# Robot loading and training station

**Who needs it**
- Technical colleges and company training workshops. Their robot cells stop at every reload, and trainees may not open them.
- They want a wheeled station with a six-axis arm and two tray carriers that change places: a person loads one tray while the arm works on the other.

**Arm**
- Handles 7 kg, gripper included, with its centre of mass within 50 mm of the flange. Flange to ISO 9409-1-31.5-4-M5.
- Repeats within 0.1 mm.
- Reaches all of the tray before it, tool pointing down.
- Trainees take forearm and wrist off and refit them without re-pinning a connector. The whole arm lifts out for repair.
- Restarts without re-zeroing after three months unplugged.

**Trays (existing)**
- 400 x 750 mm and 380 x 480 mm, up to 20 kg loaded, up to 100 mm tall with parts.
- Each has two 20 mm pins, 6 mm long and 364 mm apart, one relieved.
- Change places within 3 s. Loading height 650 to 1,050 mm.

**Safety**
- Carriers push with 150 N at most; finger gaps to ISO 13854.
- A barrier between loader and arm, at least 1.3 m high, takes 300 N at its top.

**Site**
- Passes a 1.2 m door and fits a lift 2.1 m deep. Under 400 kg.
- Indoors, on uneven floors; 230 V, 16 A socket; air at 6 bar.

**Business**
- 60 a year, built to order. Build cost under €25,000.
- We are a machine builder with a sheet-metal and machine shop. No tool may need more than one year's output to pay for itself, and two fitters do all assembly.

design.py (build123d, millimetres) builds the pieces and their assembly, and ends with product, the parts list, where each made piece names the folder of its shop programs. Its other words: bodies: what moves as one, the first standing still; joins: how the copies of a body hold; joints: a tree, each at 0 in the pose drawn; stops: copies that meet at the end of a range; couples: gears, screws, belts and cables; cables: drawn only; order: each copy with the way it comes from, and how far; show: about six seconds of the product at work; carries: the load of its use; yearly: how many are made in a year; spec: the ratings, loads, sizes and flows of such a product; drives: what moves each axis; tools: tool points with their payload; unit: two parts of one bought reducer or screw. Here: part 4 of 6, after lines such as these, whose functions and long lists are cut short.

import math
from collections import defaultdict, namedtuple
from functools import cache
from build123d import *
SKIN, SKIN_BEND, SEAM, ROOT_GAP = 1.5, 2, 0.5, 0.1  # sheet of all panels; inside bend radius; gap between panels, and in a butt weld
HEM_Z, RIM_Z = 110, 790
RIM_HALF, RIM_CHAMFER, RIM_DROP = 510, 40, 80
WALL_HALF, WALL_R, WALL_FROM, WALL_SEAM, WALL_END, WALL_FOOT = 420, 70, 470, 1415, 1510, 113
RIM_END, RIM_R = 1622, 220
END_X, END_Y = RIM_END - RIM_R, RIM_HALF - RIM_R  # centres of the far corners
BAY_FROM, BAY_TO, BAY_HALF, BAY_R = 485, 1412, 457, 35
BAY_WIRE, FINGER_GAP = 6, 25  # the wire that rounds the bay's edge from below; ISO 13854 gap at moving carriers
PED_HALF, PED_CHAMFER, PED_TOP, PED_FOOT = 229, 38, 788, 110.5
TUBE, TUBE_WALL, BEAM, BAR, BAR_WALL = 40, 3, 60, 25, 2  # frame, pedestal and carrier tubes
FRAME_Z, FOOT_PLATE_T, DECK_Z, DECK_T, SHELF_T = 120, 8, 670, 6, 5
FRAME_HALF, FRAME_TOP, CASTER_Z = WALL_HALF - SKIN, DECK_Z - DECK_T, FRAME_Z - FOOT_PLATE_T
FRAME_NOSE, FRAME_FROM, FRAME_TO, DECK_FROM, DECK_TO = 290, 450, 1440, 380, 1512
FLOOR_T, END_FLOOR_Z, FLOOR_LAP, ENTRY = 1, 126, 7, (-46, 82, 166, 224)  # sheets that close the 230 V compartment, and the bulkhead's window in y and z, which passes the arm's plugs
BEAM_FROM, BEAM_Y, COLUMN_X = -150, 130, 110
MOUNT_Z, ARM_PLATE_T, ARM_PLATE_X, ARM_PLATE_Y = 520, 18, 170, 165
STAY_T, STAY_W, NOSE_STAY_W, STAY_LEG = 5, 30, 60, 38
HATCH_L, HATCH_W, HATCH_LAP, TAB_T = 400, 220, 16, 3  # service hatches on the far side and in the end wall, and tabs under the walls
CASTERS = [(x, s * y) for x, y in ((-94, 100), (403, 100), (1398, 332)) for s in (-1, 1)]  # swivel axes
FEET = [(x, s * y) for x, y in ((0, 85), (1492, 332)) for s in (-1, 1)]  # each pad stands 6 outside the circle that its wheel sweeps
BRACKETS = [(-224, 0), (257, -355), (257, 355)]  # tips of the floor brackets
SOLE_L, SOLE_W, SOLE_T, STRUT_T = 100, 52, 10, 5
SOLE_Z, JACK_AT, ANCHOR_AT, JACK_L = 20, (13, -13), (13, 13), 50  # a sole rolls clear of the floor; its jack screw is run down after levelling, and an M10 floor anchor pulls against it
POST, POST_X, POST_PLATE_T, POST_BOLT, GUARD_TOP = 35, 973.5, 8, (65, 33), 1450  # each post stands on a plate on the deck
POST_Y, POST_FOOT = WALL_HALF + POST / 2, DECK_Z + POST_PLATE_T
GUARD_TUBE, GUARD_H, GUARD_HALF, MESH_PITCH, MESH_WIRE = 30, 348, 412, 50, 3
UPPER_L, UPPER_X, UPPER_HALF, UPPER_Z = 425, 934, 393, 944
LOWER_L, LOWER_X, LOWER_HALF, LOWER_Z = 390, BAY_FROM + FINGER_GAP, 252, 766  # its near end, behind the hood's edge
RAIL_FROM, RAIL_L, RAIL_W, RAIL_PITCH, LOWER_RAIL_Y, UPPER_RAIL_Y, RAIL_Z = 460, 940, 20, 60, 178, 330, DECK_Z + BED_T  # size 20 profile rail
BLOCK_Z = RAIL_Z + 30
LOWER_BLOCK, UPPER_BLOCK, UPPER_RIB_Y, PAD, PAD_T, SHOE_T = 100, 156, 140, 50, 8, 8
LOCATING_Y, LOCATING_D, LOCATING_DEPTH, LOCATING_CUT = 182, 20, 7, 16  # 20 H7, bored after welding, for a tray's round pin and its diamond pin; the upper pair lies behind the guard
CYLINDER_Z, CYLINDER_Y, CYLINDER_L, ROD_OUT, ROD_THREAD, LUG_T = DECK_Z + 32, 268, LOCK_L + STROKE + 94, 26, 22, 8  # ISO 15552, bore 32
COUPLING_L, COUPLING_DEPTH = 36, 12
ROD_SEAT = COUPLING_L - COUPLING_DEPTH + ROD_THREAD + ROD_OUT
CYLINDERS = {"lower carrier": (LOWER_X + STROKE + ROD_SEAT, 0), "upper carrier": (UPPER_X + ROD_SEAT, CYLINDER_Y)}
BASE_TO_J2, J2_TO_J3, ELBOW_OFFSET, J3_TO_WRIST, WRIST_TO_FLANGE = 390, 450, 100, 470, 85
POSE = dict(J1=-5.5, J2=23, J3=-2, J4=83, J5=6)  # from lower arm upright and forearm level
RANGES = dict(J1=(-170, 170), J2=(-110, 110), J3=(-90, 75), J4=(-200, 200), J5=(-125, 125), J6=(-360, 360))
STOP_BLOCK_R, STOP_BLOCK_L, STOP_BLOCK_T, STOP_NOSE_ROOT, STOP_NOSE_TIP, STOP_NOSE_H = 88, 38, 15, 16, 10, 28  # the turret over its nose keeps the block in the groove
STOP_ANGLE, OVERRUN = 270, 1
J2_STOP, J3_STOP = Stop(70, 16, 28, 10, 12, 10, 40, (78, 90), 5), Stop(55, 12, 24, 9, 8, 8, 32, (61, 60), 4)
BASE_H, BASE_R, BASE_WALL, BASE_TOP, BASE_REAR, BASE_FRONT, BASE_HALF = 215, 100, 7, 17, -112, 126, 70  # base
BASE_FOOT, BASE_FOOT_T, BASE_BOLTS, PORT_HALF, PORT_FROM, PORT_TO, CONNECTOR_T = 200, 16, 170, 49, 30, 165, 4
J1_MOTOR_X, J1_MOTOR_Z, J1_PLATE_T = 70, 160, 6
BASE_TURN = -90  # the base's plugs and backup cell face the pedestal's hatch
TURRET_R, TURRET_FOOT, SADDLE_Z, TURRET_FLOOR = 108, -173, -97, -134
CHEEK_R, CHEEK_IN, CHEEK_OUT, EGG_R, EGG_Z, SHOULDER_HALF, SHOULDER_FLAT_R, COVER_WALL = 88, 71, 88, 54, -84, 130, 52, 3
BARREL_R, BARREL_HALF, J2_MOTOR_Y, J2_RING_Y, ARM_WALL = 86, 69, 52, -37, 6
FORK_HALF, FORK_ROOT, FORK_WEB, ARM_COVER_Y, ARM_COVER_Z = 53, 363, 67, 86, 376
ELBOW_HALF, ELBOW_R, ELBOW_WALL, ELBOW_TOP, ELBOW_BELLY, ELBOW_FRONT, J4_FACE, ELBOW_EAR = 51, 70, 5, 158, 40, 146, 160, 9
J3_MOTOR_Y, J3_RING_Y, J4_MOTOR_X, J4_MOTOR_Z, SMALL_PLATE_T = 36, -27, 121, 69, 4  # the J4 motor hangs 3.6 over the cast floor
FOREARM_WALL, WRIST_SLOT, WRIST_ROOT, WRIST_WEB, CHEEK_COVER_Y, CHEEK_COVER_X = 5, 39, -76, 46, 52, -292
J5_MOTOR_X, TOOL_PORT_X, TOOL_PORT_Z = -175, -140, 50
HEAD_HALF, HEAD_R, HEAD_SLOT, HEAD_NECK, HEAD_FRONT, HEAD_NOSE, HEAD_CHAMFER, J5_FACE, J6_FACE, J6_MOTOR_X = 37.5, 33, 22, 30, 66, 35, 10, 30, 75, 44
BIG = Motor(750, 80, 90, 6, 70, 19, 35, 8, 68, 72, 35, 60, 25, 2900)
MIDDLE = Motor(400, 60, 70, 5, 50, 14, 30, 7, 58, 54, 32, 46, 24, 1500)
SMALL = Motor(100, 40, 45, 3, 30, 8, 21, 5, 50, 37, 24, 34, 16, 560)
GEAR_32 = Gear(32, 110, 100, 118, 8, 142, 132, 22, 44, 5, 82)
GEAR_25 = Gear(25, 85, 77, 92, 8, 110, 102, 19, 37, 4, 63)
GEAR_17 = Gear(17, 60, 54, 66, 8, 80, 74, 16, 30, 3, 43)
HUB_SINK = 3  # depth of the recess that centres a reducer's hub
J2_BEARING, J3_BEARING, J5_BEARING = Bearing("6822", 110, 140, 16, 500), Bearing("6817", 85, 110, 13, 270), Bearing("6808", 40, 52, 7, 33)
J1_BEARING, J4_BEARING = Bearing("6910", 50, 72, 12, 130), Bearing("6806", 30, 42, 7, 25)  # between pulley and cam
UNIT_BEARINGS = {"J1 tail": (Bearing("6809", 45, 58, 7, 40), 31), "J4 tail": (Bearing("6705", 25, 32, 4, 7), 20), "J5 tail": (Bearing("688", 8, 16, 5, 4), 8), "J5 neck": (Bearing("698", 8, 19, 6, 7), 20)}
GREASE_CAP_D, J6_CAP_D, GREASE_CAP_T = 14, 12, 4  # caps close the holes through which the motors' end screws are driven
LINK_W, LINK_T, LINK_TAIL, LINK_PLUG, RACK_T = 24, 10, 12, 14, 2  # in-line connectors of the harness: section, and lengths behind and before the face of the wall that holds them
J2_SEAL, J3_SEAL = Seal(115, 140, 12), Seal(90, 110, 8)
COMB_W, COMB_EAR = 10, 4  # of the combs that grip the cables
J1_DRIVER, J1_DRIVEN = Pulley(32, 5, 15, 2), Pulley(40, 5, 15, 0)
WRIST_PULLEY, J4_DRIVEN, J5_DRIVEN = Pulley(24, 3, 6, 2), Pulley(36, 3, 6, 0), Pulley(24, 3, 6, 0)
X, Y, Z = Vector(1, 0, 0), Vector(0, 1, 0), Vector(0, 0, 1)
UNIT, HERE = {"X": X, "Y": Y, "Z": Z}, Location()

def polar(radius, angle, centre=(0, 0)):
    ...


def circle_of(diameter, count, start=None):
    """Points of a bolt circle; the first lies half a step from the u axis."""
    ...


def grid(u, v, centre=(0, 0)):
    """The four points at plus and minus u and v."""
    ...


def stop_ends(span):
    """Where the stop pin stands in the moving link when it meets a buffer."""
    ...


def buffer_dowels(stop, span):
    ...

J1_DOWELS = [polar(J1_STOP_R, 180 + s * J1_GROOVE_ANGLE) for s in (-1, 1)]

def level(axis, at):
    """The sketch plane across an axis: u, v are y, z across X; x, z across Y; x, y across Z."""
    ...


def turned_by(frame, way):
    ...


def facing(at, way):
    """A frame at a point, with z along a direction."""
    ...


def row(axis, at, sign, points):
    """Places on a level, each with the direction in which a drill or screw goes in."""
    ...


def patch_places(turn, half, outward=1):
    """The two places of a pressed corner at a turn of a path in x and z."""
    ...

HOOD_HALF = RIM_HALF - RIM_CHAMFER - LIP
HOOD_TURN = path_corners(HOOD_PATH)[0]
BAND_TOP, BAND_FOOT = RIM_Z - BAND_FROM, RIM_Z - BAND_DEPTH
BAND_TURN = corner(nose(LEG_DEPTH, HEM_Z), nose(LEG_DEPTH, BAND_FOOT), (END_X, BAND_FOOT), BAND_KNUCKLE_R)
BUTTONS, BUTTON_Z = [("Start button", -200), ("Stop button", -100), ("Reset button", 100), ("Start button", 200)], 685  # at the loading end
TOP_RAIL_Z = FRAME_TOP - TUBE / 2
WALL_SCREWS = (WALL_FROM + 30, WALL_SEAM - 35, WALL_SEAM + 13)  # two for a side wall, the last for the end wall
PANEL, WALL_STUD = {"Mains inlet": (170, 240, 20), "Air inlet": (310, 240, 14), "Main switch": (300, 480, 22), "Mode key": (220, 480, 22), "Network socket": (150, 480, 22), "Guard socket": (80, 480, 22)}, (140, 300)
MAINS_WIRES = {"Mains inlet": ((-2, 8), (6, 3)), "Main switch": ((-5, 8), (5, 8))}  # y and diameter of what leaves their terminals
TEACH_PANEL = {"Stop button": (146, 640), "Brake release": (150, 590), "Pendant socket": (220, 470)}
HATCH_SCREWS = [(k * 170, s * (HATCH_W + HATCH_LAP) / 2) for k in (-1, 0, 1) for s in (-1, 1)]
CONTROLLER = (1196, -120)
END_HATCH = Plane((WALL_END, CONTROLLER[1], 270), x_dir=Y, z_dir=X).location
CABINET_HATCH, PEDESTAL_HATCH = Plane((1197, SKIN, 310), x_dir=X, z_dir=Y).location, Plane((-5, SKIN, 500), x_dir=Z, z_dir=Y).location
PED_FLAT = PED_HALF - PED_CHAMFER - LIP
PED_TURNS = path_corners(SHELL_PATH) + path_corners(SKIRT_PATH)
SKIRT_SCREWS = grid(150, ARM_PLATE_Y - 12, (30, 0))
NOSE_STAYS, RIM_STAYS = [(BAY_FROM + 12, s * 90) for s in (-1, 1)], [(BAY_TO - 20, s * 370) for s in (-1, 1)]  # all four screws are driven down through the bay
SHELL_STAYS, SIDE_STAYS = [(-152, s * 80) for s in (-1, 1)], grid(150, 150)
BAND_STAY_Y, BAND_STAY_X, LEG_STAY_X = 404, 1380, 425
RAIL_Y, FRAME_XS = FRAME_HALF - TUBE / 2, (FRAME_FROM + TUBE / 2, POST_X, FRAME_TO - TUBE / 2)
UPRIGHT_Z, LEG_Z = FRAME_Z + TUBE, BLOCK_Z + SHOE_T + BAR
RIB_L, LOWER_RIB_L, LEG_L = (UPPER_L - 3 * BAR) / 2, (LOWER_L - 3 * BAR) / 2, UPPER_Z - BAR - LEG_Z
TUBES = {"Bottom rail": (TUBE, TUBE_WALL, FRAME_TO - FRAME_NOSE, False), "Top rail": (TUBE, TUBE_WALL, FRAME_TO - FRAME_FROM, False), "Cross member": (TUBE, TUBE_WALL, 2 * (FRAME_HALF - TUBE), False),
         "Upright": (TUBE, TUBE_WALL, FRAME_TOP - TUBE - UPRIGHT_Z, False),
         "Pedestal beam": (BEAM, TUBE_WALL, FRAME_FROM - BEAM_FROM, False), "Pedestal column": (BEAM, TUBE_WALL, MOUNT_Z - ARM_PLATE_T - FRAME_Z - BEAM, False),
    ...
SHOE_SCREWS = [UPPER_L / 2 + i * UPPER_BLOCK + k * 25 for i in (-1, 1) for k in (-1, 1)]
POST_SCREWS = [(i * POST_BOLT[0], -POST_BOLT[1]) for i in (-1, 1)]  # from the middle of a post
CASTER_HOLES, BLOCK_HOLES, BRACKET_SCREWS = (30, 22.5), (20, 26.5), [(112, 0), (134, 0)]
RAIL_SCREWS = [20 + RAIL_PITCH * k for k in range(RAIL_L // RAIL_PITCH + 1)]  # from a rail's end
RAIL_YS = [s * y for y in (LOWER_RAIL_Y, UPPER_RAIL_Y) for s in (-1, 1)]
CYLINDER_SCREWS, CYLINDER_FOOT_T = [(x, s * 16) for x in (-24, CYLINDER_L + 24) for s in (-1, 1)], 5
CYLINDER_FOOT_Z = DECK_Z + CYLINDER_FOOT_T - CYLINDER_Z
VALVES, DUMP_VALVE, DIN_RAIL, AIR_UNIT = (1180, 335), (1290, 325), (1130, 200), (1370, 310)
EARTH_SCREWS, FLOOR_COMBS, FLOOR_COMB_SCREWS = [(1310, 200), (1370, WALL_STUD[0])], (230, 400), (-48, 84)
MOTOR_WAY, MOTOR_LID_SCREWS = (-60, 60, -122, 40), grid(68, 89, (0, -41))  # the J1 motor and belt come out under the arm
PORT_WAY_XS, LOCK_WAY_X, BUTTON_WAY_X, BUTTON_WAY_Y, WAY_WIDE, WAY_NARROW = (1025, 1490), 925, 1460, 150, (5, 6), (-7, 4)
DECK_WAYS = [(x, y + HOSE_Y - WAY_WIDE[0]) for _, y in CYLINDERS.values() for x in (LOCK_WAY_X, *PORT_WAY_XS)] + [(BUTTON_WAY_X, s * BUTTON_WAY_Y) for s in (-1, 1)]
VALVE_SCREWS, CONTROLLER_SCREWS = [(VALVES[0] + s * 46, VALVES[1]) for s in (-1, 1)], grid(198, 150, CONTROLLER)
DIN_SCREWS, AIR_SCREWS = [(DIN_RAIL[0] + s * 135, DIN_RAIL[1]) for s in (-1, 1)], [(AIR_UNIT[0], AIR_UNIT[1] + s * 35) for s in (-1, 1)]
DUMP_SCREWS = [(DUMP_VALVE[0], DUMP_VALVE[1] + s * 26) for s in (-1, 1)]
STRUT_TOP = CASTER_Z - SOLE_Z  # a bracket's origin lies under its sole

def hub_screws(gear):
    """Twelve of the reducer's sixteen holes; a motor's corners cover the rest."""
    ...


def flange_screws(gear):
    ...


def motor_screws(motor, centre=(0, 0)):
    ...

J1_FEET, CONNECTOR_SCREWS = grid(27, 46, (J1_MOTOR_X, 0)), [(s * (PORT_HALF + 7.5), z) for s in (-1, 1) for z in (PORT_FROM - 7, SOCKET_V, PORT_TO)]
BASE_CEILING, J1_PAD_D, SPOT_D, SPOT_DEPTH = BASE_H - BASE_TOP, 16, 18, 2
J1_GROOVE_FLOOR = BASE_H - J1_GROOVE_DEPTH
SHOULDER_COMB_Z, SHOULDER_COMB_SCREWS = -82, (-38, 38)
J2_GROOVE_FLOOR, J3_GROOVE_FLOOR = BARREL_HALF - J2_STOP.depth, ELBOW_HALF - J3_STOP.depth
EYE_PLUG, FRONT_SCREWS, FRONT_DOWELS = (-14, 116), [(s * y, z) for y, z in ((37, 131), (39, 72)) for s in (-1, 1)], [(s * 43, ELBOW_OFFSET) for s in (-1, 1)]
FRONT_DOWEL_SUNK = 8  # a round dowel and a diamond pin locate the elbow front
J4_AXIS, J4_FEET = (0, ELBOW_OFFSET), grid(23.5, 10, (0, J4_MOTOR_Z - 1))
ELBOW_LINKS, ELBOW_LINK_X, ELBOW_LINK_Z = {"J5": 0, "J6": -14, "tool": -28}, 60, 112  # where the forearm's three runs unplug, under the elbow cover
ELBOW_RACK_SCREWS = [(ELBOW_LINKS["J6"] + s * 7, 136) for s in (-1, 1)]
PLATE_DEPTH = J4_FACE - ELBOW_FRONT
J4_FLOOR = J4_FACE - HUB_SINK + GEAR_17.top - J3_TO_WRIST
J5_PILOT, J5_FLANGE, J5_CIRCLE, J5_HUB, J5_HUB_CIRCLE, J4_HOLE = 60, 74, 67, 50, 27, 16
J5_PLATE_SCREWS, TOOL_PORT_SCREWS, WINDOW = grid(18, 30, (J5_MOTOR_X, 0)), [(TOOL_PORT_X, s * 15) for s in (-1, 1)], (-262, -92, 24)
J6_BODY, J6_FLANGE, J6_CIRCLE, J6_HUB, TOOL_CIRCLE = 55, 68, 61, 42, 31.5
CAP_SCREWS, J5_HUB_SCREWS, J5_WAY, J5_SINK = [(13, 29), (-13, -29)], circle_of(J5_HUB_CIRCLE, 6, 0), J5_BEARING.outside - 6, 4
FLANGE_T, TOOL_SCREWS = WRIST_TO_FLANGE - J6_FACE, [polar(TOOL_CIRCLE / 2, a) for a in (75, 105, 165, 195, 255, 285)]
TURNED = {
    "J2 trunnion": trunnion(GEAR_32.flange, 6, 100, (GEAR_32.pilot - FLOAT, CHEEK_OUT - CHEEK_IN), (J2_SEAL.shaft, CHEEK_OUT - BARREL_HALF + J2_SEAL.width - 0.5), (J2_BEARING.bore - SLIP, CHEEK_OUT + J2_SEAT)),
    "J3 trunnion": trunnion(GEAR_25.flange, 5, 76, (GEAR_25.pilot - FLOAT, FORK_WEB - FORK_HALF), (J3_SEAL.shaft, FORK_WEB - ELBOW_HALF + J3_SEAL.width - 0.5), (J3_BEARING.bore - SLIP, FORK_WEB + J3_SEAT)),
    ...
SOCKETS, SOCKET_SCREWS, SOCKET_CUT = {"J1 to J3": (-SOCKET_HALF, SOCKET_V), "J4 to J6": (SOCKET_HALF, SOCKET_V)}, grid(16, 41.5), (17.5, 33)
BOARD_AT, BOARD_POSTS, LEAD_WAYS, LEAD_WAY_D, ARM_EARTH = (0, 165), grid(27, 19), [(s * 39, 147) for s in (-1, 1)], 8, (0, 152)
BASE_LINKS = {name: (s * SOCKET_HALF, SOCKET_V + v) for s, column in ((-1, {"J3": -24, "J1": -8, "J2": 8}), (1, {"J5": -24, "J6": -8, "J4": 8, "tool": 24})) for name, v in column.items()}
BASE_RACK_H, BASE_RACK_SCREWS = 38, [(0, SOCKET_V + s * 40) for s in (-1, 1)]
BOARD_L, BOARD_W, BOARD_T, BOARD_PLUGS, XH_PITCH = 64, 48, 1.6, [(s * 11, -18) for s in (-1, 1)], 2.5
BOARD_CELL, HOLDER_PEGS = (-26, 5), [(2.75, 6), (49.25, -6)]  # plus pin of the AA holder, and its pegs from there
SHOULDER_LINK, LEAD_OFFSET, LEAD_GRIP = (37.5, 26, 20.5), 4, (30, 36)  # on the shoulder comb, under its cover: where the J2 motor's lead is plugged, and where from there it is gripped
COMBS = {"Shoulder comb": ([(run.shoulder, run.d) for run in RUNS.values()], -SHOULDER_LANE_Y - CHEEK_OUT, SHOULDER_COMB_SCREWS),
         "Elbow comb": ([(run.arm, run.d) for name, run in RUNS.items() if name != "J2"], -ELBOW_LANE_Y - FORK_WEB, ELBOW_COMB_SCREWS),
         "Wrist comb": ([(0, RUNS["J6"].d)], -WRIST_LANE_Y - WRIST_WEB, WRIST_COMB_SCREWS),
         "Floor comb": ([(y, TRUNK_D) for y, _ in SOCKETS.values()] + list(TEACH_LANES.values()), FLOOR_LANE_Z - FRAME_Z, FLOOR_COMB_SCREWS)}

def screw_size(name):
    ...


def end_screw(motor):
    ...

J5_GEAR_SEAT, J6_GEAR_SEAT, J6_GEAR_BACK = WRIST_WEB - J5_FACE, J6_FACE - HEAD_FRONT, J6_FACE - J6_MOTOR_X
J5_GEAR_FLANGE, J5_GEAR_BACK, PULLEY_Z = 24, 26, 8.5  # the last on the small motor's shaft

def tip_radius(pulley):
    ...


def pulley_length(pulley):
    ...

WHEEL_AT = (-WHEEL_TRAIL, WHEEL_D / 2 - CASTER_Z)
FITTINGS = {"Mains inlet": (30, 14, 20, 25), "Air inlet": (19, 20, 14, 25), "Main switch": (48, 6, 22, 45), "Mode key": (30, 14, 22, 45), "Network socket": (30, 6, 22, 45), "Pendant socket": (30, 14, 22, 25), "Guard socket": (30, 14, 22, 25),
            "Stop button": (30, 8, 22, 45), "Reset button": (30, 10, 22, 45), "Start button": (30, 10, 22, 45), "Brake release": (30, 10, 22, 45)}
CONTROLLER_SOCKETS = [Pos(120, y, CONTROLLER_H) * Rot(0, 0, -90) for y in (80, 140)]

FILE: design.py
# ---------------------------------------------------------------- where every copy stands, and the order of assembly
PLACES, BODIES, JOINS, ORDER, STEPS, CABLES = defaultdict(list), {"frame": []}, [], [], [], []
STEPS.append(ORDER)


def copies(piece, *places, body="frame"):
    names = [f"{piece}-{len(PLACES[piece]) + k + 1}" for k in range(len(places))]
    PLACES[piece] += places
    BODIES.setdefault(body, []).extend(names)
    return names


def put(names, way=None, travel=0, frame=HERE, path=()):
    """One step: the copies come from a direction, or along a path that is told from their place outward."""
    step = {"put": names}
    if path:
        step["path"] = [tuple(turned_by(frame, move)) for move in path]
    elif way is not None:
        step.update({"from": tuple(turned_by(frame, way)), "travel": travel})
    STEPS[-1].append(step)
    return names


def aside():
    STEPS.append([])


def bring(group, *how, **more):
    """Puts in what has been built aside."""
    steps = STEPS.pop()
    STEPS[-1].append({"group": group, "steps": steps})
    put(["@" + group], *how, **more)


def join(how, first, second):
    JOINS.extend([a, b, how] for a in first for b in second)


def weld(names, *others):
    for other in others:
        join("weld", names, other)
    return names


def screws(size, places, frame=HERE, body="frame", kind="Screw", onward=()):
    """Screws whose heads bear at the places; those that point the same way go in at one step. onward: their way out, once clear.
    All in the arm and the carriers take medium thread-locker."""
    ways = defaultdict(list)
    for at, along in places:
        ways[tuple(round(v, 6) for v in along)] += copies(f"{kind} {size}", frame * facing(at, -along), body=body)
    for along, names in ways.items():
        travel = screw_size(size)[1] + 6
        put(names, -Vector(along), travel, frame, [Vector(along) * -travel, *onward] if onward else ())


def rivet_nuts(size, tube, places, body="frame"):
    join("crimp", put(copies(f"Rivet nut M{size}", *(facing(at, along) for at, along in places), body=body), -places[0][1], 20), [tube])


def fit_comb(name, place, body="frame", onward=()):
    put(copies(name, place, body=body), Z, 30, place, [30 * Z, *onward] if onward else ())
    screws("M4x10", row("Z", COMB_EAR, -1, [(u, 0) for u in COMBS[name][2]]), place, body, onward=onward)


def fit_links(rack, places, body="frame", onward=()):
    """In-line connectors, snapped into the windows of a rack."""
    for place in places:
        socket, _ = put(copies("Link socket", place, body=body) + copies("Link plug", place, body=body), Z, 20, place, [(LINK_TAIL + 2) * Z, *onward] if onward else ())
        join("snap", [socket], rack)


def lying(at, along, side=None):
    """A tube's place: where it starts, the way it runs, and where its own y points."""
    side = side or (Y if abs(along.Y) < 0.5 else X)
    return Plane(at, x_dir=along, z_dir=along.cross(side)).location


def stay_at(x, y, z, angle):
    return Pos(x, y, z) * Rot(0, 0, angle)


BASE = Pos(0, 0, MOUNT_Z) * Rot(0, 0, BASE_TURN)
TURRET = Pos(0, 0, MOUNT_Z + BASE_TO_J2) * Rot(0, 0, POSE["J1"])
ARM = TURRET * Rot(0, POSE["J2"], 0)
ARM_TOP = ARM * Pos(0, 0, J2_TO_J3)
ELBOW = ARM_TOP * Rot(0, POSE["J3"], 0)
FOREARM = ELBOW * Pos(J3_TO_WRIST, 0, ELBOW_OFFSET) * Rot(POSE["J4"], 0, 0)
WRIST = FOREARM * Rot(0, POSE["J5"], 0)
SIDES, HALF_TURN, BULKHEAD = (-1, 1), Rot(0, 0, 180), level("X", FRAME_XS[0])


def fit_frame():
    """The welded frame (MIG); its rail beds and arm plate are then milled in one clamping. It stays on trestles, where screws can be driven from below, until the casters go on."""
    low = FRAME_Z + TUBE / 2
    plate = put(copies("Foot plate", Pos(0, 0, CASTER_Z)))
    rails = weld(put(copies("Bottom rail", *(lying((FRAME_NOSE, s * RAIL_Y, low), X) for s in SIDES)), Z, 60), plate)
    crossing = weld(put(copies("Cross member", *(lying((x, TUBE - FRAME_HALF, low), Y) for x in FRAME_XS)), Z, 60), rails)
    beams = weld(put(copies("Pedestal beam", *(lying((BEAM_FROM, s * BEAM_Y, FRAME_Z + BEAM / 2), X) for s in SIDES)), Z, 80), plate, crossing[:1])
    weld(put(copies("Caster pad", *(Pos(*c, CASTER_Z) for c in CASTERS[4:])), -Z, 30), crossing[2:])
    weld(put(copies("Shelf", Pos(0, 0, UPRIGHT_Z)), Z, 30), crossing[1:])
    weld(put(copies("Floor sheet", Pos(0, 0, FRAME_Z - FLOOR_T)), -Z, 30), crossing[:2], rails)
    uprights = []
    for s, rail in zip(SIDES, rails):
        uprights.append(weld(put(copies("Upright", *(lying((x, s * RAIL_Y, UPRIGHT_Z), Z) for x in FRAME_XS)), Z, 60), [rail]))
    tops = [weld(put(copies("Top rail", lying((FRAME_FROM, s * RAIL_Y, TOP_RAIL_Z), X, s * Y)), Z, 60), under)[0] for s, under in zip(SIDES, uprights)]
    weld(put(copies("Cross member", *(lying((x, TUBE - FRAME_HALF, TOP_RAIL_Z), Y) for x in FRAME_XS)), Z, 60), tops)
    weld(put(copies("Bulkhead", BULKHEAD), path=[100 * X, 600 * Z]), crossing[:1], *(side[:1] for side in uprights))
    deck = weld(put(copies("Deck", Pos(0, 0, FRAME_TOP)), Z, 30), tops)
    weld(put(copies("Rail bed", *(Pos(RAIL_FROM, y, DECK_Z) for y in RAIL_YS)), Z, 20), deck)
    columns = [name for s, beam in zip(SIDES, beams) for name in weld(put(copies("Pedestal column", *(lying((i * COLUMN_X, s * BEAM_Y, FRAME_Z + BEAM), Z) for i in SIDES)), Z, 60), [beam])]
    weld(put(copies("Arm plate", Pos(0, 0, MOUNT_Z - ARM_PLATE_T)), Z, 40), columns)
    for s, top, rail in zip(SIDES, tops, rails):
        rivet_nuts(5, top, row("Y", s * FRAME_HALF, -s, [(x, TOP_RAIL_Z) for x in WALL_SCREWS]))
        rivet_nuts(5, rail, row("Z", FRAME_Z, 1, [(x, s * RAIL_Y) for x in WALL_SCREWS]))
    lid = MOUNT_Z - ARM_PLATE_T - SKIN
    put(copies("Motor lid", Pos(0, 0, lid)), path=[-20 * Z, 330 * Y])
    screws("M5x10", row("Z", lid, 1, MOTOR_LID_SCREWS))


def fit_running_gear():
    for at in CASTERS:
        put(copies("Caster fork", Pos(*at, CASTER_Z)) + copies("Caster wheel", Pos(*at, CASTER_Z) * facing((WHEEL_AT[0], 0, WHEEL_AT[1]), Y)), -Z, 30)
    screws("M6x10", row("Z", CASTER_Z - 3, 1, [p for c in CASTERS for p in grid(*CASTER_HOLES, c)]))
    for k, at in enumerate(FEET):
        aside()
        put(copies("Levelling foot", Pos(*at, 0)))
        put(copies("Nut M12", Pos(*at, CASTER_Z - 10.8)), Z, 30)
        bring(f"foot {k + 1}", -Z, 60)
    for k, at in enumerate(BRACKETS):
        place = Pos(*at, SOLE_Z)
        aside()
        sole = put(copies("Bracket sole", place))
        strut = weld(put(copies("Bracket strut", place), Z, 30), sole)
        weld(put(copies("Bracket web", place * level("Y", -8)), X, 60), strut)
        put(copies("Nut M10", place * Pos(*JACK_AT, SOLE_T)), Z, 20)
        screws(f"M10x{JACK_L}", row("Z", JACK_L - SOLE_Z, -1, [JACK_AT]), place, kind="Set screw")  # threaded over its whole length, for the lock nut
        bring(f"floor bracket {k + 1}", -Z, 120)
        screws("M6x12", row("Z", STRUT_TOP - STRUT_T, 1, BRACKET_SCREWS), place)


SHELF_Z = UPRIGHT_Z + SHELF_T
DEVICES = {"Safety relay": 1030, "Two-hand relay": 1062, "Power supply": 1125, "Circuit breaker": 1190, "Earth terminal": 1235}


def fit_earth_lug(place, body="frame"):
    """The toothed washer lies under the lug, where it cuts through the coat."""
    for k, piece in enumerate(("Lock washer", "Earth lug")):
        put(copies(piece, place * Pos(0, 0, k), body=body), Z, 20, place)


def fit_controls():
    put(copies("Shoulder screw", *(Pos(*at, SHELF_Z) for at in CONTROLLER_SCREWS[:2])), Z, 12)
    controller = put(copies("Controller", Pos(*CONTROLLER, SHELF_Z)), X, 480)
    screws("M5x8", row("Z", SHELF_Z + 2, -1, CONTROLLER_SCREWS[2:]))
    join("snap", put(copies("Arm plug", *(Pos(*CONTROLLER, SHELF_Z) * place for place in CONTROLLER_SOCKETS)), Z, 30), controller)
    rail = put(copies("DIN rail", Pos(*DIN_RAIL, SHELF_Z)), Z, 30)
    screws("M5x6", row("Z", SHELF_Z + 1, -1, DIN_SCREWS))
    for piece, x in DEVICES.items():
        join("snap", put(copies(piece, Pos(x, DIN_RAIL[1], SHELF_Z)), Z, 30), rail)
    put(copies("Air unit", Pos(*AIR_UNIT, SHELF_Z)) + copies("Dump valve", Pos(*DUMP_VALVE, SHELF_Z)), Z, 30)
    screws("M5x8", row("Z", SHELF_Z + 3, -1, AIR_SCREWS + DUMP_SCREWS), onward=[140 * Z, 200 * Y])
    put(copies("Valve block", Pos(*VALVES, SHELF_Z)), Z, 30)
    screws("M5x10", row("Z", SHELF_Z + 4, -1, VALVE_SCREWS))
    for at, angle in zip(EARTH_SCREWS, (-90, 0)):
        fit_earth_lug(stay_at(*at, SHELF_Z, angle))
    screws("M5x8", row("Z", SHELF_Z + 2, -1, EARTH_SCREWS))
    for x in FLOOR_COMBS:
        fit_comb("Floor comb", stay_at(x, 0, FRAME_Z, 90), onward=[60 * Z, 500 * Y])
    put(copies("Cable entry", BULKHEAD), path=[60 * X, 500 * Y])
    put(copies("Grommet", *(stay_at(x, y, FRAME_TOP, 180 * (y == BUTTON_WAY_Y)) for x, y in DECK_WAYS)), Z, 20)


def fit_slides(body, start, length, rail_y, block_x):
    """Rails, blocks and cylinder of one carrier; gives the blocks' places. Each rail is pushed against its bed's edge and screwed down at every hole."""
    blocks = grid(block_x, rail_y, (start + length / 2, 0))
    for s in SIDES:
        _, *riding = put(copies("Rail", Pos(RAIL_FROM, s * rail_y, RAIL_Z)) + copies("Rail block", *(Pos(x, y, RAIL_Z) for x, y in blocks if y * s > 0), body=body), Z, 40)
        holes = [(RAIL_FROM + x, s * rail_y) for x in RAIL_SCREWS]
        covered = [at for at in holes if any(abs(at[0] - x) < 45 for x, _ in blocks)]
        for group in ([at for at in holes if at not in covered], covered):
            screws("M5x16", row("Z", RAIL_Z + 9, -1, group))
        STEPS[-1][-1]["aside"] = {block: [90 if start == LOWER_X else -90, 0, 0] for block in riding}
    cylinder_x, cylinder_y = CYLINDERS[body]
    cylinder = Pos(cylinder_x, cylinder_y, CYLINDER_Z)
    put(copies("Cylinder barrel", cylinder) + copies("Rod lock", cylinder) + copies("Piston rod", Pos(start + ROD_SEAT, cylinder_y, CYLINDER_Z), body=body), Z, 60)
    screws("M6x10", row("Z", CYLINDER_FOOT_Z, -1, CYLINDER_SCREWS), cylinder)
    for piece, x in (("Rod nut", start + COUPLING_L), ("Rod coupling", start)):
        put(copies(piece, facing((x, cylinder_y, CYLINDER_Z), X), body=body), -X, 25)
    return blocks


def carrier_top(body, start, half, top, ribs, side, rib):
    """A mitred ring with one cross bar and ribs, welded on the bench."""
    name, z, end = body.split()[0].capitalize(), top - BAR / 2, start + TUBES[side][2]
    cross = put(copies(f"{name} cross bar", lying(((start + end) / 2, BAR - half, z), Y), body=body))
    sides = weld(put(copies(side, *(lying((start, s * (half - BAR / 2), z), X, -s * Y) for s in SIDES), body=body), Z, 40), cross)
    ends = weld(put(copies(f"{name} end bar", lying((start + BAR / 2, -half, z), Y, X), lying((end - BAR / 2, -half, z), Y, -X), body=body), Z, 40), sides)
    halves = [weld(put(copies(rib, *(lying((x, y, z), X) for y in ribs), body=body), Z, 40), cross, [bar]) for x, bar in zip((start + BAR, end - BAR - TUBES[rib][2]), ends)]
    weld(put(copies("Locating pad", *(Pos((start + end) / 2, s * LOCATING_Y, top) for s in SIDES), body=body), Z, 20), cross)
    return cross, sides, ends, halves


def fit_lower_carrier():
    body = "lower carrier"
    blocks = fit_slides(body, LOWER_X, LOWER_L, LOWER_RAIL_Y, LOWER_BLOCK)
    aside()
    _, sides, ends, halves = carrier_top(body, LOWER_X, LOWER_HALF, LOWER_Z, (-LOWER_RAIL_Y, LOWER_RAIL_Y, 0), "Lower side", "Lower rib")
    for s, side in zip(SIDES, sides):
        weld(put(copies("Corner pad", *(Pos(x, s * (LOWER_HALF - BAR / 2), LOWER_Z) for x in (LOWER_X + 19, LOWER_X + LOWER_L - 19)), body=body), Z, 20), [side])
    for (x, y), rib in zip(blocks, halves[0][:2] + halves[1][:2]):
        leg = weld(put(copies("Lower leg", lying((x, y, BLOCK_Z + SHOE_T), Z), body=body), -Z, 30), [rib])
        weld(put(copies("Lower shoe", Pos(x, y, BLOCK_Z), body=body), -Z, 30), leg)
    weld(put(copies("Lower lug", facing((LOWER_X - LUG_T, 0, CYLINDER_Z), X), body=body), -X, 20), ends[:1])
    bring(body, Z, 100)
    screws("M6x16", row("Z", BLOCK_Z + SHOE_T, -1, [p for at in blocks for p in grid(*BLOCK_HOLES, at)]), body=body)
    put(copies("Rod nut", facing((LOWER_X - LUG_T, 0, CYLINDER_Z), -X), body=body), -X, 20)


def fit_upper_carrier():
    body, under = "upper carrier", UPPER_Z - BAR
    blocks = fit_slides(body, UPPER_X, UPPER_L, UPPER_RAIL_Y, UPPER_BLOCK)
    aside()
    cross, sides, ends, _ = carrier_top(body, UPPER_X, UPPER_HALF, UPPER_Z, (-UPPER_RIB_Y, UPPER_RIB_Y), "Carrier side", "Carrier rib")
    xs = [UPPER_X + BAR / 2 + k * (RIB_L + BAR) for k in range(3)]
    for s, side in zip(SIDES, sides):
        y = s * (UPPER_HALF - BAR / 2)
        weld(put(copies("Carrier pad", *(Pos(x, s * (UPPER_HALF - PAD / 2), UPPER_Z) for x in (UPPER_X + PAD / 2, UPPER_X + UPPER_L - PAD / 2)), body=body), Z, 20), [side])
        legs = weld(put(copies("Upper leg", *(lying((x, y, LEG_Z), Z) for x in xs), body=body), -Z, 40), [side])
        runner = weld(put(copies("Upper runner", lying((UPPER_X, y, LEG_Z - BAR / 2), X), body=body), -Z, 40), legs)
        rivet_nuts(4, runner[0], row("Z", LEG_Z - BAR, 1, [(UPPER_X + x, y) for x in SHOE_SCREWS]), body)
        for x, leg, bar in zip(xs, legs, (ends[0], cross[0], ends[1])):
            weld(put(copies("Carrier gusset", Plane((x - s * 2, s * (UPPER_HALF - BAR), under), x_dir=-s * Y, z_dir=s * X).location, body=body), -Z - s * Y, 30), [leg], [bar])
        weld(put(copies("Carrier panel", *(level("Y", y + s * 7.5 + 1) * Pos(x + BAR / 2, LEG_Z) for x in xs[:2]), body=body), s * Y, 30), [side], runner)
    weld(put(copies("Upper lug", facing((UPPER_X - LUG_T, CYLINDER_Y, CYLINDER_Z), X), body=body), -X, 20), runner)
    put(copies("Upper shoe", *(stay_at(x, y, BLOCK_Z, 180 * (y < 0)) for x, y in blocks), body=body), -Z, 20)
    screws("M4x16", row("Z", BLOCK_Z, 1, [(UPPER_X + x, s * (UPPER_HALF - BAR / 2)) for x in SHOE_SCREWS for s in SIDES]), body=body)
    bring(body, Z, 100)
    screws("M6x16", row("Z", BLOCK_Z + SHOE_T, -1, [p for at in blocks for p in grid(*BLOCK_HOLES, at)]), body=body)
    put(copies("Rod nut", facing((UPPER_X - LUG_T, CYLINDER_Y, CYLINDER_Z), -X), body=body), -X, 20)


def fit_wall_tabs(wall, sides, xs):
    weld(put(copies("Wall tab", *(stay_at(x, s * RAIL_Y, FRAME_Z - TAB_T, 180 * (s < 0)) for s in sides for x in xs)), -Z, 20), wall)


def fit_clinch_nuts(panel, place):
    join("press", put(copies("Clinch nut", *(place * facing((*at, -SKIN), -Z) for at in HATCH_SCREWS)), -Z, 10, place), panel)


def fit_service_lid(place):
    put(copies("Service lid", place), Z, 30, place)
    put(copies("Lid screw", *(place * Pos(*at, SKIN) for at in HATCH_SCREWS)), Z, 12, place)


def fit_panel_part(piece, at, way):
    put(copies(piece, facing(at, way)), way, 60)
    put(copies(f"Panel nut M{FITTINGS[piece][2]}", facing(Vector(at) - way * SKIN, -way)), -way, 50)


SERVICE_WALL, SERVICE_SIDE = Pos(0, FRAME_HALF, 0), Pos(0, PED_HALF - SKIN, 0)


def fit_walls_and_guard():
    for s, piece, place in zip(SIDES, ("Side wall", "Service wall"), (Pos(0, -WALL_HALF, 0), SERVICE_WALL)):
        aside()
        wall = put(copies(piece, place))
        fit_wall_tabs(wall, [s], WALL_SCREWS[:2])
        if s > 0:
            fit_clinch_nuts(wall, place * CABINET_HATCH)
        bring(piece.lower(), s * Y, 60)
    aside()
    wall = put(copies("End wall", HERE))
    fit_wall_tabs(wall, SIDES, WALL_SCREWS[2:])
    weld(put(copies("End floor", Pos(0, 0, END_FLOOR_Z)), -X, 120), wall)
    fit_clinch_nuts(wall, END_HATCH)
    for piece, (y, z, _) in PANEL.items():
        fit_panel_part(piece, (WALL_END, y, z), X)
    for piece, boot in zip(MAINS_WIRES, ("Inlet boot", "Switch boot")):
        join("press", put(copies(boot, PLACES[piece][0]), -X, 30), [f"{piece}-1"])
    stud = Plane((WALL_END, *WALL_STUD), x_dir=-Z, z_dir=-X).location
    join("press", put(copies("Earth stud", stud), X, 20), wall)
    fit_earth_lug(stud * Pos(0, 0, SKIN))
    put(copies("Nut M5", stud * Pos(0, 0, SKIN + 2)), -X, 20)
    bring("end wall", X, 160)
    screws("M5x8", [p for s in SIDES for p in row("Y", s * WALL_HALF, -s, [(x, TOP_RAIL_Z) for x in WALL_SCREWS])])
    screws("M5x12", row("Z", FRAME_Z - TAB_T, 1, [(x, s * RAIL_Y) for x in WALL_SCREWS for s in SIDES]))
    aside()
    foot = GUARD_TOP - GUARD_H
    mesh = put(copies("Mesh", Pos(POST_X, 0, foot + GUARD_H / 2)))
    stiles = weld(put(copies("Guard stile", *(lying((POST_X, s * (GUARD_HALF - GUARD_TUBE / 2), foot + GUARD_TUBE), Z) for s in SIDES)), X, 40), mesh)
    weld(put(copies("Guard rail", *(lying((POST_X, -GUARD_HALF, z), Y) for z in (foot + GUARD_TUBE / 2, GUARD_TOP - GUARD_TUBE / 2))), X, 40), stiles, mesh)
    for s, stile in zip(SIDES, stiles):
        spacers = weld(put(copies("Guard spacer", *(facing((POST_X, s * GUARD_HALF, z), s * Y) for z in (foot + 60, GUARD_TOP - 60))), s * Y, 20), [stile])
        post = weld(put(copies("Guard post", lying((POST_X, s * POST_Y, POST_FOOT), Z)), s * Y, 40), spacers)
        weld(put(copies("Post cap", Pos(POST_X, s * POST_Y, GUARD_TOP - 2)), Z, 20), post)
        weld(put(copies("Rim ledge", Plane((POST_X, s * (POST_Y + POST / 2), RIM_Z - SKIN - BAY_WIRE), x_dir=-s * X, z_dir=s * Y).location), s * Y, 20), post)
        weld(put(copies("Post plate", stay_at(POST_X, s * POST_Y, DECK_Z, 180 * (s < 0))), -Z, 20), post)
    bring("guard", Z, 400)
    screws("M6x16", row("Z", POST_FOOT, -1, [(POST_X + u, s * (POST_Y + v)) for u, v in POST_SCREWS for s in SIDES]))


def fit_band_and_hood():
    """Folded strips and pressed corners are butt welded (TIG) and ground flush."""
    corners = [Pos(END_X, s * END_Y, 0) * Rot(0, 0, s * 45) for s in SIDES]
    aside()
    end = put(copies("Band end", Pos(END_X, 0, BAND_FOOT)))
    for s, piece, place, knuckle in zip(SIDES, ("Band right", "Band left"), corners, patch_places(BAND_TURN, RIM_HALF)):
        round_end = weld(put(copies("Band corner", Pos(0, 0, BAND_FOOT) * place), s * Y, 40), end)
        side = weld(put(copies(piece, HERE), -X, 40), round_end)
        weld(put(copies("Band knuckle", knuckle), -s * Y, 130), side)
        weld(put(copies("Band stay", stay_at(BAND_STAY_X, s * BAND_STAY_Y, DECK_Z, s * 90), stay_at(LEG_STAY_X, s * BAND_STAY_Y, CASTER_Z - STAY_T, s * 90)), -s * Y, 30), side)
    for piece, y in BUTTONS:
        fit_panel_part(piece, (RIM_END, y, BUTTON_Z), X)
    bring("band", X, 1350)
    screws("M5x10", row("Z", DECK_Z + STAY_T, -1, [(BAND_STAY_X, s * BAND_STAY_Y) for s in SIDES]))
    screws("M5x12", row("Z", CASTER_Z - STAY_T, 1, [(LEG_STAY_X, s * BAND_STAY_Y) for s in SIDES]))
    for place in (SERVICE_WALL * CABINET_HATCH, END_HATCH):
        fit_service_lid(place)
    aside()
    hood = put(copies("Hood", HERE))
    for s, place, knuckle in zip(SIDES, corners, patch_places(HOOD_TURN, HOOD_HALF)):
        weld(put(copies("Hood corner", Pos(0, 0, RIM_Z) * place), X + s * Y, 60), hood)
        weld(put(copies("Hood knuckle", knuckle), s * Y, 60), hood)
    for angle in (0, 180):
        weld(put(copies("Bay edge", stay_at((BAY_FROM + BAY_TO) / 2, 0, RIM_Z - SKIN - BAY_WIRE / 2, angle)), -Z, 20), hood)
    weld(put(copies("Nose stay", *(stay_at(x, y, DECK_Z, 180) for x, y in NOSE_STAYS)), X, 30), hood)
    weld(put(copies("Rim stay", *(stay_at(x, y, DECK_Z, 0) for x, y in RIM_STAYS)), -Z, 30), hood)
    bring("hood", Z, 1400)
    screws("M5x10", row("Z", DECK_Z + STAY_T, -1, NOSE_STAYS + RIM_STAYS))

def fit_pedestal_panels():
    aside()
    top = put(copies("Bridge top", HERE))
    for s, piece, place in zip(SIDES, ("Pedestal side", "Service side"), (Pos(0, -PED_HALF, 0), SERVICE_SIDE)):
        side = weld(put(copies(piece, place), s * Y, 30), top)
        weld(put(copies("Side stay", *(stay_at(x, y, MOUNT_Z, s * 90) for x, y in SIDE_STAYS if y * s > 0)), -s * Y, 30), side)
    fit_clinch_nuts(side, SERVICE_SIDE * PEDESTAL_HATCH)
    for piece, (x, z) in TEACH_PANEL.items():
        fit_panel_part(piece, (x, PED_HALF, z), Y)
    bring("bridge", Z, 950)
    screws("M5x12", row("Z", MOUNT_Z + STAY_T, -1, SIDE_STAYS))
    aside()
    shell = put(copies("Pedestal shell", HERE))
    brow = weld(put(copies("Pedestal brow", HERE), X, 30), shell)
    for piece, turn, strip in zip(("Back corner", "Front corner"), PED_TURNS, (shell, brow)):
        for s, place in zip(SIDES, patch_places(turn, PED_FLAT)):
            weld(put(copies(piece, place), s * Y, 50), strip)
    weld(put(copies("Pedestal insert", HERE), -Z, 30), shell)
    weld(put(copies("Shell stay", *(stay_at(x, y, MOUNT_Z, 180) for x, y in SHELL_STAYS)), X, 30), shell)
    bring("pedestal shell", Z, 750)
    screws("M5x25", row("Z", MOUNT_Z - ARM_PLATE_T, 1, SHELL_STAYS), onward=[-230 * Z, -150 * X])
    aside()
    skirt = put(copies("Pedestal skirt", HERE))
    for s, place in zip(SIDES, patch_places(PED_TURNS[2], PED_FLAT)):
        weld(put(copies("Foot corner", place), s * Y, 50), skirt)
    bring("skirt", -X, 520)
    screws("M5x8", row("Z", PED_FOOT, 1, SKIRT_SCREWS))


def motor_copies(motor, place, fixed, rotor):
    """The four parts of one servo motor; the stator's and the rotor's names come first."""
    return [copies(f"{part} {motor.watts} W", place, body=rotor if part == "Rotor" else fixed)[0] for part in ("Stator", "Rotor", "Brake", "Encoder")]


def fit_pulley(piece, pulley, bore, place, body, way):
    name = put(copies(piece, place, body=body), way, 30, place)
    length = min(int(tip_radius(pulley) - bore / 2 - 0.4 * pulley.pitch), 12)
    screws(f"M{pulley.pitch}x{length}", row("Y", bore / 2 + length, -1, [(0, pulley_length(pulley) / 2)]), place, body, "Set screw")
    return name[0]


MOTORS, GEARS, BELTS = {}, {}, {}


# The motor goes in with the belt hooked over its pulley; the belt slides onto the other pulley, and the motor is pushed out in its slots.
def build_belt_motor(axis, motor, place, body, piece, pulley, height, belt, driven):
    """Motor, plate, pulley and belt, built aside."""
    aside()
    MOTORS[axis] = put(motor_copies(motor, place, body, f"{axis} rotor"))
    put(copies(f"{axis} motor plate", place, body=body), Z, 40, place)
    screws(f"M{motor.screw}x{motor.flange + (SMALL_PLATE_T - 1 if motor is SMALL else J1_PLATE_T)}", row("Z", -motor.flange, 1, motor_screws(motor)), place, body)
    driver = fit_pulley(piece, pulley, motor.shaft, place * Pos(0, 0, height), f"{axis} rotor", Z)
    BELTS[axis] = (driver, driven, copies(f"{axis} belt", belt, body=body)[0])
    STEPS[-1].append({"put": [BELTS[axis][2]], "in_place": "wound"})


J1_PULLEY_Z, J1_SHOULDER, J4_SHOULDER = 11, 1, 2.5  # the input bearings stand so far from their reducers
J1_REACH, J4_REACH = BASE_H - HUB_SINK - J1_MOTOR_Z - J1_PULLEY_Z, J4_FACE - HUB_SINK - J4_MOTOR_X - PULLEY_Z
CONNECTOR = BASE * Plane((BASE_REAR - CONNECTOR_T, 0, 0), x_dir=Y, z_dir=X).location
ARM_EARTH_TURN = -115


def outside(at, height=0):
    """A frame on the connector plate's outer face."""
    return CONNECTOR * Plane((*at, -height), x_dir=-X, z_dir=-Z).location


BOARD = outside(BOARD_AT, 8)


def fit_input_bearing(axis, bearing, shoulder, hub, body):
    """Presses it onto a wave generator; gives the outer ring. J1's is bonded into the base, J4's slides in the elbow front."""
    place = hub * Pos(0, 0, -shoulder - bearing.width)
    outer, inner = put(copies(f"{axis} bearing outer", place, body=body) + copies(f"{axis} bearing inner", place, body=f"{axis} input"), -Z, 70, hub)
    join("press", [inner], GEARS[axis][:1])
    return [outer]


def unit_bearing(name, place, body):
    """A bearing within a reducer: its outer ring goes with the body named, its inner ring with the input shaft."""
    seat_at = place * Pos(0, 0, UNIT_BEARINGS[name][1])
    return copies(f"{name} bearing outer", seat_at, body=body) + copies(f"{name} bearing inner", seat_at, body=f"{name[:2]} input")


def fit_j1_stop(base):
    """A buffer is pressed onto a dowel at each end of the groove, the first of them turned over; the block lies between them."""
    places = (Pos(0, 0, BASE_H) * Rot(0, 180, 0), Pos(0, 0, J1_GROOVE_FLOOR) * HALF_TURN)
    for place, at in zip(places, J1_DOWELS):
        dowel = put(copies("Dowel 4", BASE * facing((*at, BASE_H), -Z)), Z, 30)
        join("press", dowel, base)
        join("press", put(copies("J1 buffer", BASE * place), Z, 20), dowel)
    join("rests", put(copies("J1 stop block", BASE * level("X", -STOP_BLOCK_R - STOP_BLOCK_T / 2) * Pos(0, BASE_H)), Z, 20), base)


def fit_base_and_turret():
    hub, ring = BASE * Pos(0, 0, BASE_H - HUB_SINK), TURRET * Pos(0, 0, TURRET_FLOOR - GEAR_32.top)
    put(copies("Turret", TURRET, body="turret"))
    aside()
    GEARS["J1"] = put(copies("J1 wave generator", hub, body="J1 input") + copies("J1 flexspline", ring, body="turret") + copies("J1 circular spline", hub) + unit_bearing("J1 tail", hub, "turret"))
    put(copies("J1 cable tube", ring * Pos(0, 0, GEAR_32.top), body="turret"), Z, 110)
    bearing = fit_input_bearing("J1", J1_BEARING, J1_SHOULDER, hub, "frame")
    driven = fit_pulley("J1 pulley", J1_DRIVEN, 45, hub * Pos(0, 0, J1_DRIVER.flange - J1_REACH), "J1 input", -Z)
    bring("J1 reducer", -Z, 60)
    screws("M5x30", row("Z", GEAR_32.flange_z, 1, flange_screws(GEAR_32)), ring, "turret")
    aside()
    base = put(copies("Arm base", BASE))
    join("glue", bearing, base)
    fit_j1_stop(base)
    bring("base", -Z, 100)
    screws("M5x25", row("Z", BASE_CEILING + SPOT_DEPTH, 1, hub_screws(GEAR_32)), BASE)
    build_belt_motor("J1", BIG, BASE * stay_at(J1_MOTOR_X, 0, J1_MOTOR_Z, -90), "frame", "J1 motor pulley", J1_DRIVER, J1_PULLEY_Z, hub * Pos(0, 0, -J1_REACH), driven)
    bring("J1 motor", -Z, 210)
    screws("M5x50", row("Z", J1_MOTOR_Z, 1, J1_FEET), BASE)
    aside()
    put(copies("Connector plate", CONNECTOR))
    for at in SOCKETS.values():
        put(copies("Arm socket", outside(at)), -Z, 30, CONNECTOR)
        screws("M4x8", row("Z", 4, -1, SOCKET_SCREWS), outside(at))
    put(copies("Lead grommet", *(CONNECTOR * Pos(*at) for at in LEAD_WAYS)), -Z, 10, CONNECTOR)
    fit_earth_lug(CONNECTOR * stay_at(*ARM_EARTH, CONNECTOR_T, ARM_EARTH_TURN))
    screws("M5x6", row("Z", CONNECTOR_T + 2, -1, [ARM_EARTH]), CONNECTOR)
    inner = CONNECTOR * Pos(0, 0, CONNECTOR_T)
    rack = put(copies("Base rack", inner), Z, 30, inner)
    screws("M4x8", row("Z", COMB_EAR, -1, BASE_RACK_SCREWS), inner)
    fit_links(rack, [inner * Pos(*at, BASE_RACK_H) for at in BASE_LINKS.values()])
    put(copies("Board post", *(BOARD * Pos(*at, -8) for at in BOARD_POSTS)), Z, 15, BOARD)
    cell_at = BOARD * Pos(*BOARD_CELL, BOARD_T)
    board = put(copies("Backup board", BOARD), Z, 15, BOARD)
    holder = put(copies("Cell holder", cell_at), Z, 15, BOARD)
    join("press", holder, board)
    screws("M3x6", row("Z", BOARD_T, -1, BOARD_POSTS), BOARD)
    join("snap", put(copies("Backup cell", cell_at), Z, 20, BOARD), holder)
    bring("connector plate", -Z, 70, CONNECTOR)
    screws("M4x12", row("Z", 0, 1, CONNECTOR_SCREWS), CONNECTOR)


def fit_idle_side(axis, bearing, seal, place, link, body, parent):
    """Bonds the support bearing into a link and presses its seal in after it; place lies on the link's face, z inward.
    The inner ring floats on its trunnion, which pulls out to free the motor."""
    seat_at = place * Pos(0, 0, seal.width if seal else 0)
    outer, _ = put(copies(f"{axis} bearing outer", seat_at, body=body) + copies(f"{axis} bearing inner", seat_at, body=parent), -Z, 40, place)
    join("glue", [outer], link)
    if seal:
        join("press", put(copies(f"{axis} lip seal", place, body=body), -Z, 20, place), link)


def fit_buffers(axis, stop, frame, floor, link, body):
    """One buffer lies at each end of the groove, the first of them turned over, each pressed onto a dowel."""
    low, high = stop_ends(RANGES[axis])
    places = (level("Y", floor) * Rot(0, 0, low) * Rot(180, 0, 0), level("Y", floor + stop.thick) * Rot(0, 0, high))
    for place, (x, z) in zip(places, buffer_dowels(stop, RANGES[axis])):
        dowel = put(copies("Dowel 4", frame * facing((x, floor + stop.thick, z), -Y), body=body), Y, 30, frame)
        join("press", dowel, link)
        join("press", put(copies(f"{axis} buffer", frame * place, body=body), Y, 20, frame), dowel)


def fit_stop_pin(axis, stop, frame, face, fork, body):
    """Pressed in flush, once the link lies in its fork; the reducer's flange then covers half of its end."""
    x, z = polar(stop.radius, STOP_ANGLE)
    join("press", put(copies(f"{axis} stop pin", frame * facing((x, face, z), -Y), body=body), Y, 50, frame), [fork])


def fit_coaxial_joint(axis, gear, motor, fork, link, parent, body, face, motor_y, lengths):
    """Reducer from the left, motor and trunnion from the right of a link that already lies in its fork."""
    hub, ring, drive, web = link * facing((0, face, 0), Y), fork * facing((0, face, 0), Y), link * facing((0, motor_y, 0), Y), face + gear.flange_z
    GEARS[axis] = put(copies(f"{axis} wave generator", hub, body=f"{axis} rotor") + copies(f"{axis} flexspline", ring, body=parent) + copies(f"{axis} circular spline", hub, body=body), Y, 70, fork)
    screws(f"M{gear.screw}x{lengths[0]}", row("Z", gear.top, -1, flange_screws(gear)), ring, parent)
    screws(f"M{gear.screw}x{lengths[1]}", row("Z", 0, 1, hub_screws(gear)), drive, body)
    MOTORS[axis] = put(motor_copies(motor, drive, body, f"{axis} rotor"), -Y, 200, fork)
    screws(f"M{motor.screw}x{lengths[2]}", row("Z", -motor.flange, 1, motor_screws(motor)), drive, body)
    screws(f"M{end_screw(motor)}x12", row("Z", motor.reach + 3, -1, [(0, 0)]), drive, f"{axis} rotor")
    join("press", put(copies("Grease cap", ring * Pos(0, 0, gear.top - GREASE_CAP_T), body=parent), Y, 20, fork), GEARS[axis][1:2])
    idle = fork * facing((0, -web, 0), Y)
    put(copies(f"{axis} trunnion", idle, body=parent), -Y, 60, fork)
    screws(f"M{gear.screw}x16", row("Z", TURNED[f"{axis} trunnion"][0][0][1], 1, flange_screws(gear)), idle, parent)


def fit_arm():
    aside()
    link = put(copies("Lower arm", ARM, body="lower arm"))
    fit_idle_side("J2", J2_BEARING, J2_SEAL, ARM * facing((0, -BARREL_HALF, 0), Y), link, "lower arm", "turret")
    fit_buffers("J2", J2_STOP, ARM, J2_GROOVE_FLOOR, link, "lower arm")
    bring("lower arm", Z, 220)
    fit_stop_pin("J2", J2_STOP, TURRET, CHEEK_OUT, "Turret-1", "turret")
    fit_coaxial_joint("J2", GEAR_32, BIG, TURRET, ARM, "turret", "lower arm", BARREL_HALF - HUB_SINK, J2_MOTOR_Y, (30, 25, 20))
    aside()
    link = put(copies("Elbow housing", ELBOW, body="elbow"))
    fit_idle_side("J3", J3_BEARING, J3_SEAL, ELBOW * facing((0, -ELBOW_HALF, 0), Y), link, "elbow", "lower arm")
    for piece, at in zip(("Dowel 4", "Diamond pin 4"), FRONT_DOWELS):
        join("press", put(copies(piece, ELBOW * facing((ELBOW_FRONT - FRONT_DOWEL_SUNK, *at), X), body="elbow"), X, 20, ELBOW), link)
    put(copies("Elbow front", ELBOW, body="elbow"), X, 30, ELBOW)
    screws("M5x16", row("X", J4_FACE - 6, -1, FRONT_SCREWS), ELBOW, "elbow")
    screws("M5x6", [p for s in SIDES for p in row("Y", s * (ELBOW_HALF - 6), -s, [EYE_PLUG])], ELBOW, "elbow")
    fit_buffers("J3", J3_STOP, ELBOW, J3_GROOVE_FLOOR, link, "elbow")
    bring("elbow", Z, 170, ARM)
    fit_stop_pin("J3", J3_STOP, ARM_TOP, FORK_WEB, "Lower arm-1", "lower arm")
    fit_coaxial_joint("J3", GEAR_25, MIDDLE, ARM_TOP, ELBOW, "lower arm", "elbow", ELBOW_HALF - HUB_SINK, J3_MOTOR_Y, (30, 20, 16))
    hub, ring = ELBOW * facing((J4_FACE - HUB_SINK, 0, ELBOW_OFFSET), X), FOREARM * facing((J4_FLOOR - GEAR_17.top, 0, 0), X)
    aside()
    put(copies("Forearm", FOREARM, body="forearm"))
    put(copies("Tool socket", FOREARM * Pos(TOOL_PORT_X, 0, TOOL_PORT_Z - 10), body="forearm"), Z, 20, FOREARM)
    put(copies("Tool port lid", FOREARM * Pos(TOOL_PORT_X, 0, TOOL_PORT_Z), body="forearm"), Z, 10, FOREARM)
    screws("M2.5x8", row("Z", TOOL_PORT_Z + 2, -1, TOOL_PORT_SCREWS), FOREARM, "forearm")
    aside()
    GEARS["J4"] = put(copies("J4 wave generator", hub, body="J4 input") + copies("J4 flexspline", ring, body="forearm") + copies("J4 circular spline", hub, body="elbow") + unit_bearing("J4 tail", hub, "forearm"))
    put(copies("J4 cable tube", ring * Pos(0, 0, GEAR_17.top), body="forearm"), Z, 80, ring)
    fit_input_bearing("J4", J4_BEARING, J4_SHOULDER, hub, "elbow")
    driven = fit_pulley("J4 pulley", J4_DRIVEN, 25, hub * Pos(0, 0, WRIST_PULLEY.flange - J4_REACH), "J4 input", -Z)
    bring("J4 reducer", -Z, 50, ring)
    screws("M3x20", row("Z", GEAR_17.flange_z, 1, flange_screws(GEAR_17)), ring, "forearm")
    bring("forearm", X, 70, ELBOW)
    screws("M3x20", row("Z", HUB_SINK - PLATE_DEPTH, 1, hub_screws(GEAR_17)), hub, "elbow")
    build_belt_motor("J4", SMALL, ELBOW * facing((J4_MOTOR_X, 0, J4_MOTOR_Z), X), "elbow", "Wrist pulley", WRIST_PULLEY, PULLEY_Z, hub * Pos(0, 0, -J4_REACH) * Rot(0, 0, -90), driven)
    bring("J4 motor", frame=ELBOW, path=[-40 * X, 7 * Z + 2 * Y, -190 * X])
    screws("M3x35", row("X", J4_MOTOR_X, 1, J4_FEET), ELBOW, "elbow")
    aside()
    rack = put(copies("Elbow rack", ELBOW, body="elbow"))
    fit_links(rack, [ELBOW * Plane((ELBOW_LINK_X, y, ELBOW_LINK_Z), x_dir=Z, z_dir=-X).location for y in ELBOW_LINKS.values()], "elbow")
    bring("elbow rack", frame=ELBOW, path=[-30 * X, -ELBOW_LINKS["J6"] * Y - 4 * Z, -220 * X])
    screws("M4x10", row("X", ELBOW_FRONT - COMB_EAR, 1, ELBOW_RACK_SCREWS), ELBOW, "elbow", onward=[-82 * X, -ELBOW_LINKS["J6"] * Y - 4 * Z, -150 * X])


def fit_wrist():
    aside()
    link = put(copies("Wrist head", WRIST, body="wrist"))
    fit_idle_side("J5", J5_BEARING, None, WRIST * facing((0, -HEAD_HALF, 0), Y), link, "wrist", "forearm")
    put(copies("Wrist cap", WRIST, body="wrist"), -X, 80, WRIST)
    screws("2.9x16", row("X", HEAD_NECK + 8, -1, CAP_SCREWS), WRIST, "wrist", "Tapping screw")
    bring("wrist head", X, 120, FOREARM)
    output, housing, idle = WRIST * facing((0, J5_FACE, 0), Y), FOREARM * facing((0, J5_FACE, 0), Y), FOREARM * facing((0, -WRIST_WEB, 0), Y)
    GEARS["J5"] = put(copies("J5 wave generator", housing, body="J5 input") + copies("J5 output", output, body="wrist") + copies("J5 housing", housing, body="forearm")
                      + unit_bearing("J5 tail", housing, "wrist") + unit_bearing("J5 neck", housing, "forearm"), Y, 40, FOREARM)
    screws("M3x14", row("Z", J5_GEAR_FLANGE, -1, circle_of(J5_CIRCLE, 6, 0)), housing, "forearm")
    screws("M5x10", row("Y", HEAD_SLOT + J5_SINK, 1, J5_HUB_SCREWS), WRIST, "wrist", onward=[-90 * Y, 300 * Z])
    put(copies("J5 trunnion", idle, body="forearm"), -Y, 30, FOREARM)
    screws("M3x10", row("Z", -4, 1, circle_of(J5_CIRCLE, 6, 0)), idle, "forearm")
    belt = housing * Pos(0, 0, J5_GEAR_SEAT + PULLEY_Z)
    driven = fit_pulley("J5 pulley", J5_DRIVEN, SMALL.shaft, belt * Pos(0, 0, WRIST_PULLEY.flange), "J5 input", Z)
    build_belt_motor("J5", SMALL, FOREARM * facing((J5_MOTOR_X, WRIST_WEB, 0), Y) * HALF_TURN, "forearm", "Wrist pulley", WRIST_PULLEY, PULLEY_Z, belt * HALF_TURN, driven)
    bring("J5 motor", Y, 120, FOREARM)
    screws("M4x10", row("Y", WRIST_WEB + SMALL_PLATE_T, -1, J5_PLATE_SCREWS), FOREARM, "forearm")
    gear, drive = WRIST * Plane((J6_FACE, 0, 0), x_dir=-Y, z_dir=-X).location, WRIST * facing((J6_MOTOR_X, 0, 0), X) * HALF_TURN
    aside()
    GEARS["J6"] = put(copies("J6 wave generator", gear, body="J6 rotor") + copies("J6 output", gear, body="flange") + copies("J6 housing", gear, body="wrist"))
    MOTORS["J6"] = put(motor_copies(SMALL, drive, "wrist", "J6 rotor"), -X, 40, WRIST)
    screws("M3x10", row("Z", J6_GEAR_BACK + SMALL.flange, -1, motor_screws(SMALL)), gear, "wrist")
    screws("M3x8", row("Z", SMALL.reach + 2, -1, [(0, 0)]), drive, "J6 rotor")
    bring("J6 drive", X, 130, WRIST)
    screws("M3x12", row("Z", 3, 1, circle_of(J6_CIRCLE, 4)), gear, "wrist")
    flange = WRIST * facing((J6_FACE, 0, 0), X)
    join("press", put(copies("J6 grease cap", flange * Pos(0, 0, -GREASE_CAP_T), body="flange"), X, 15, WRIST), GEARS["J6"][1:2])
    put(copies("Tool flange", flange, body="flange"), X, 15, WRIST)
    screws("M3x12", row("Z", FLANGE_T - 4, -1, TOOL_SCREWS), flange, "flange")


SHOULDER_COMB = TURRET * facing((0, -CHEEK_OUT, SHOULDER_COMB_Z), -Y)
J2_LINK = SHOULDER_COMB * Plane(SHOULDER_LINK, x_dir=-X, z_dir=Y).location
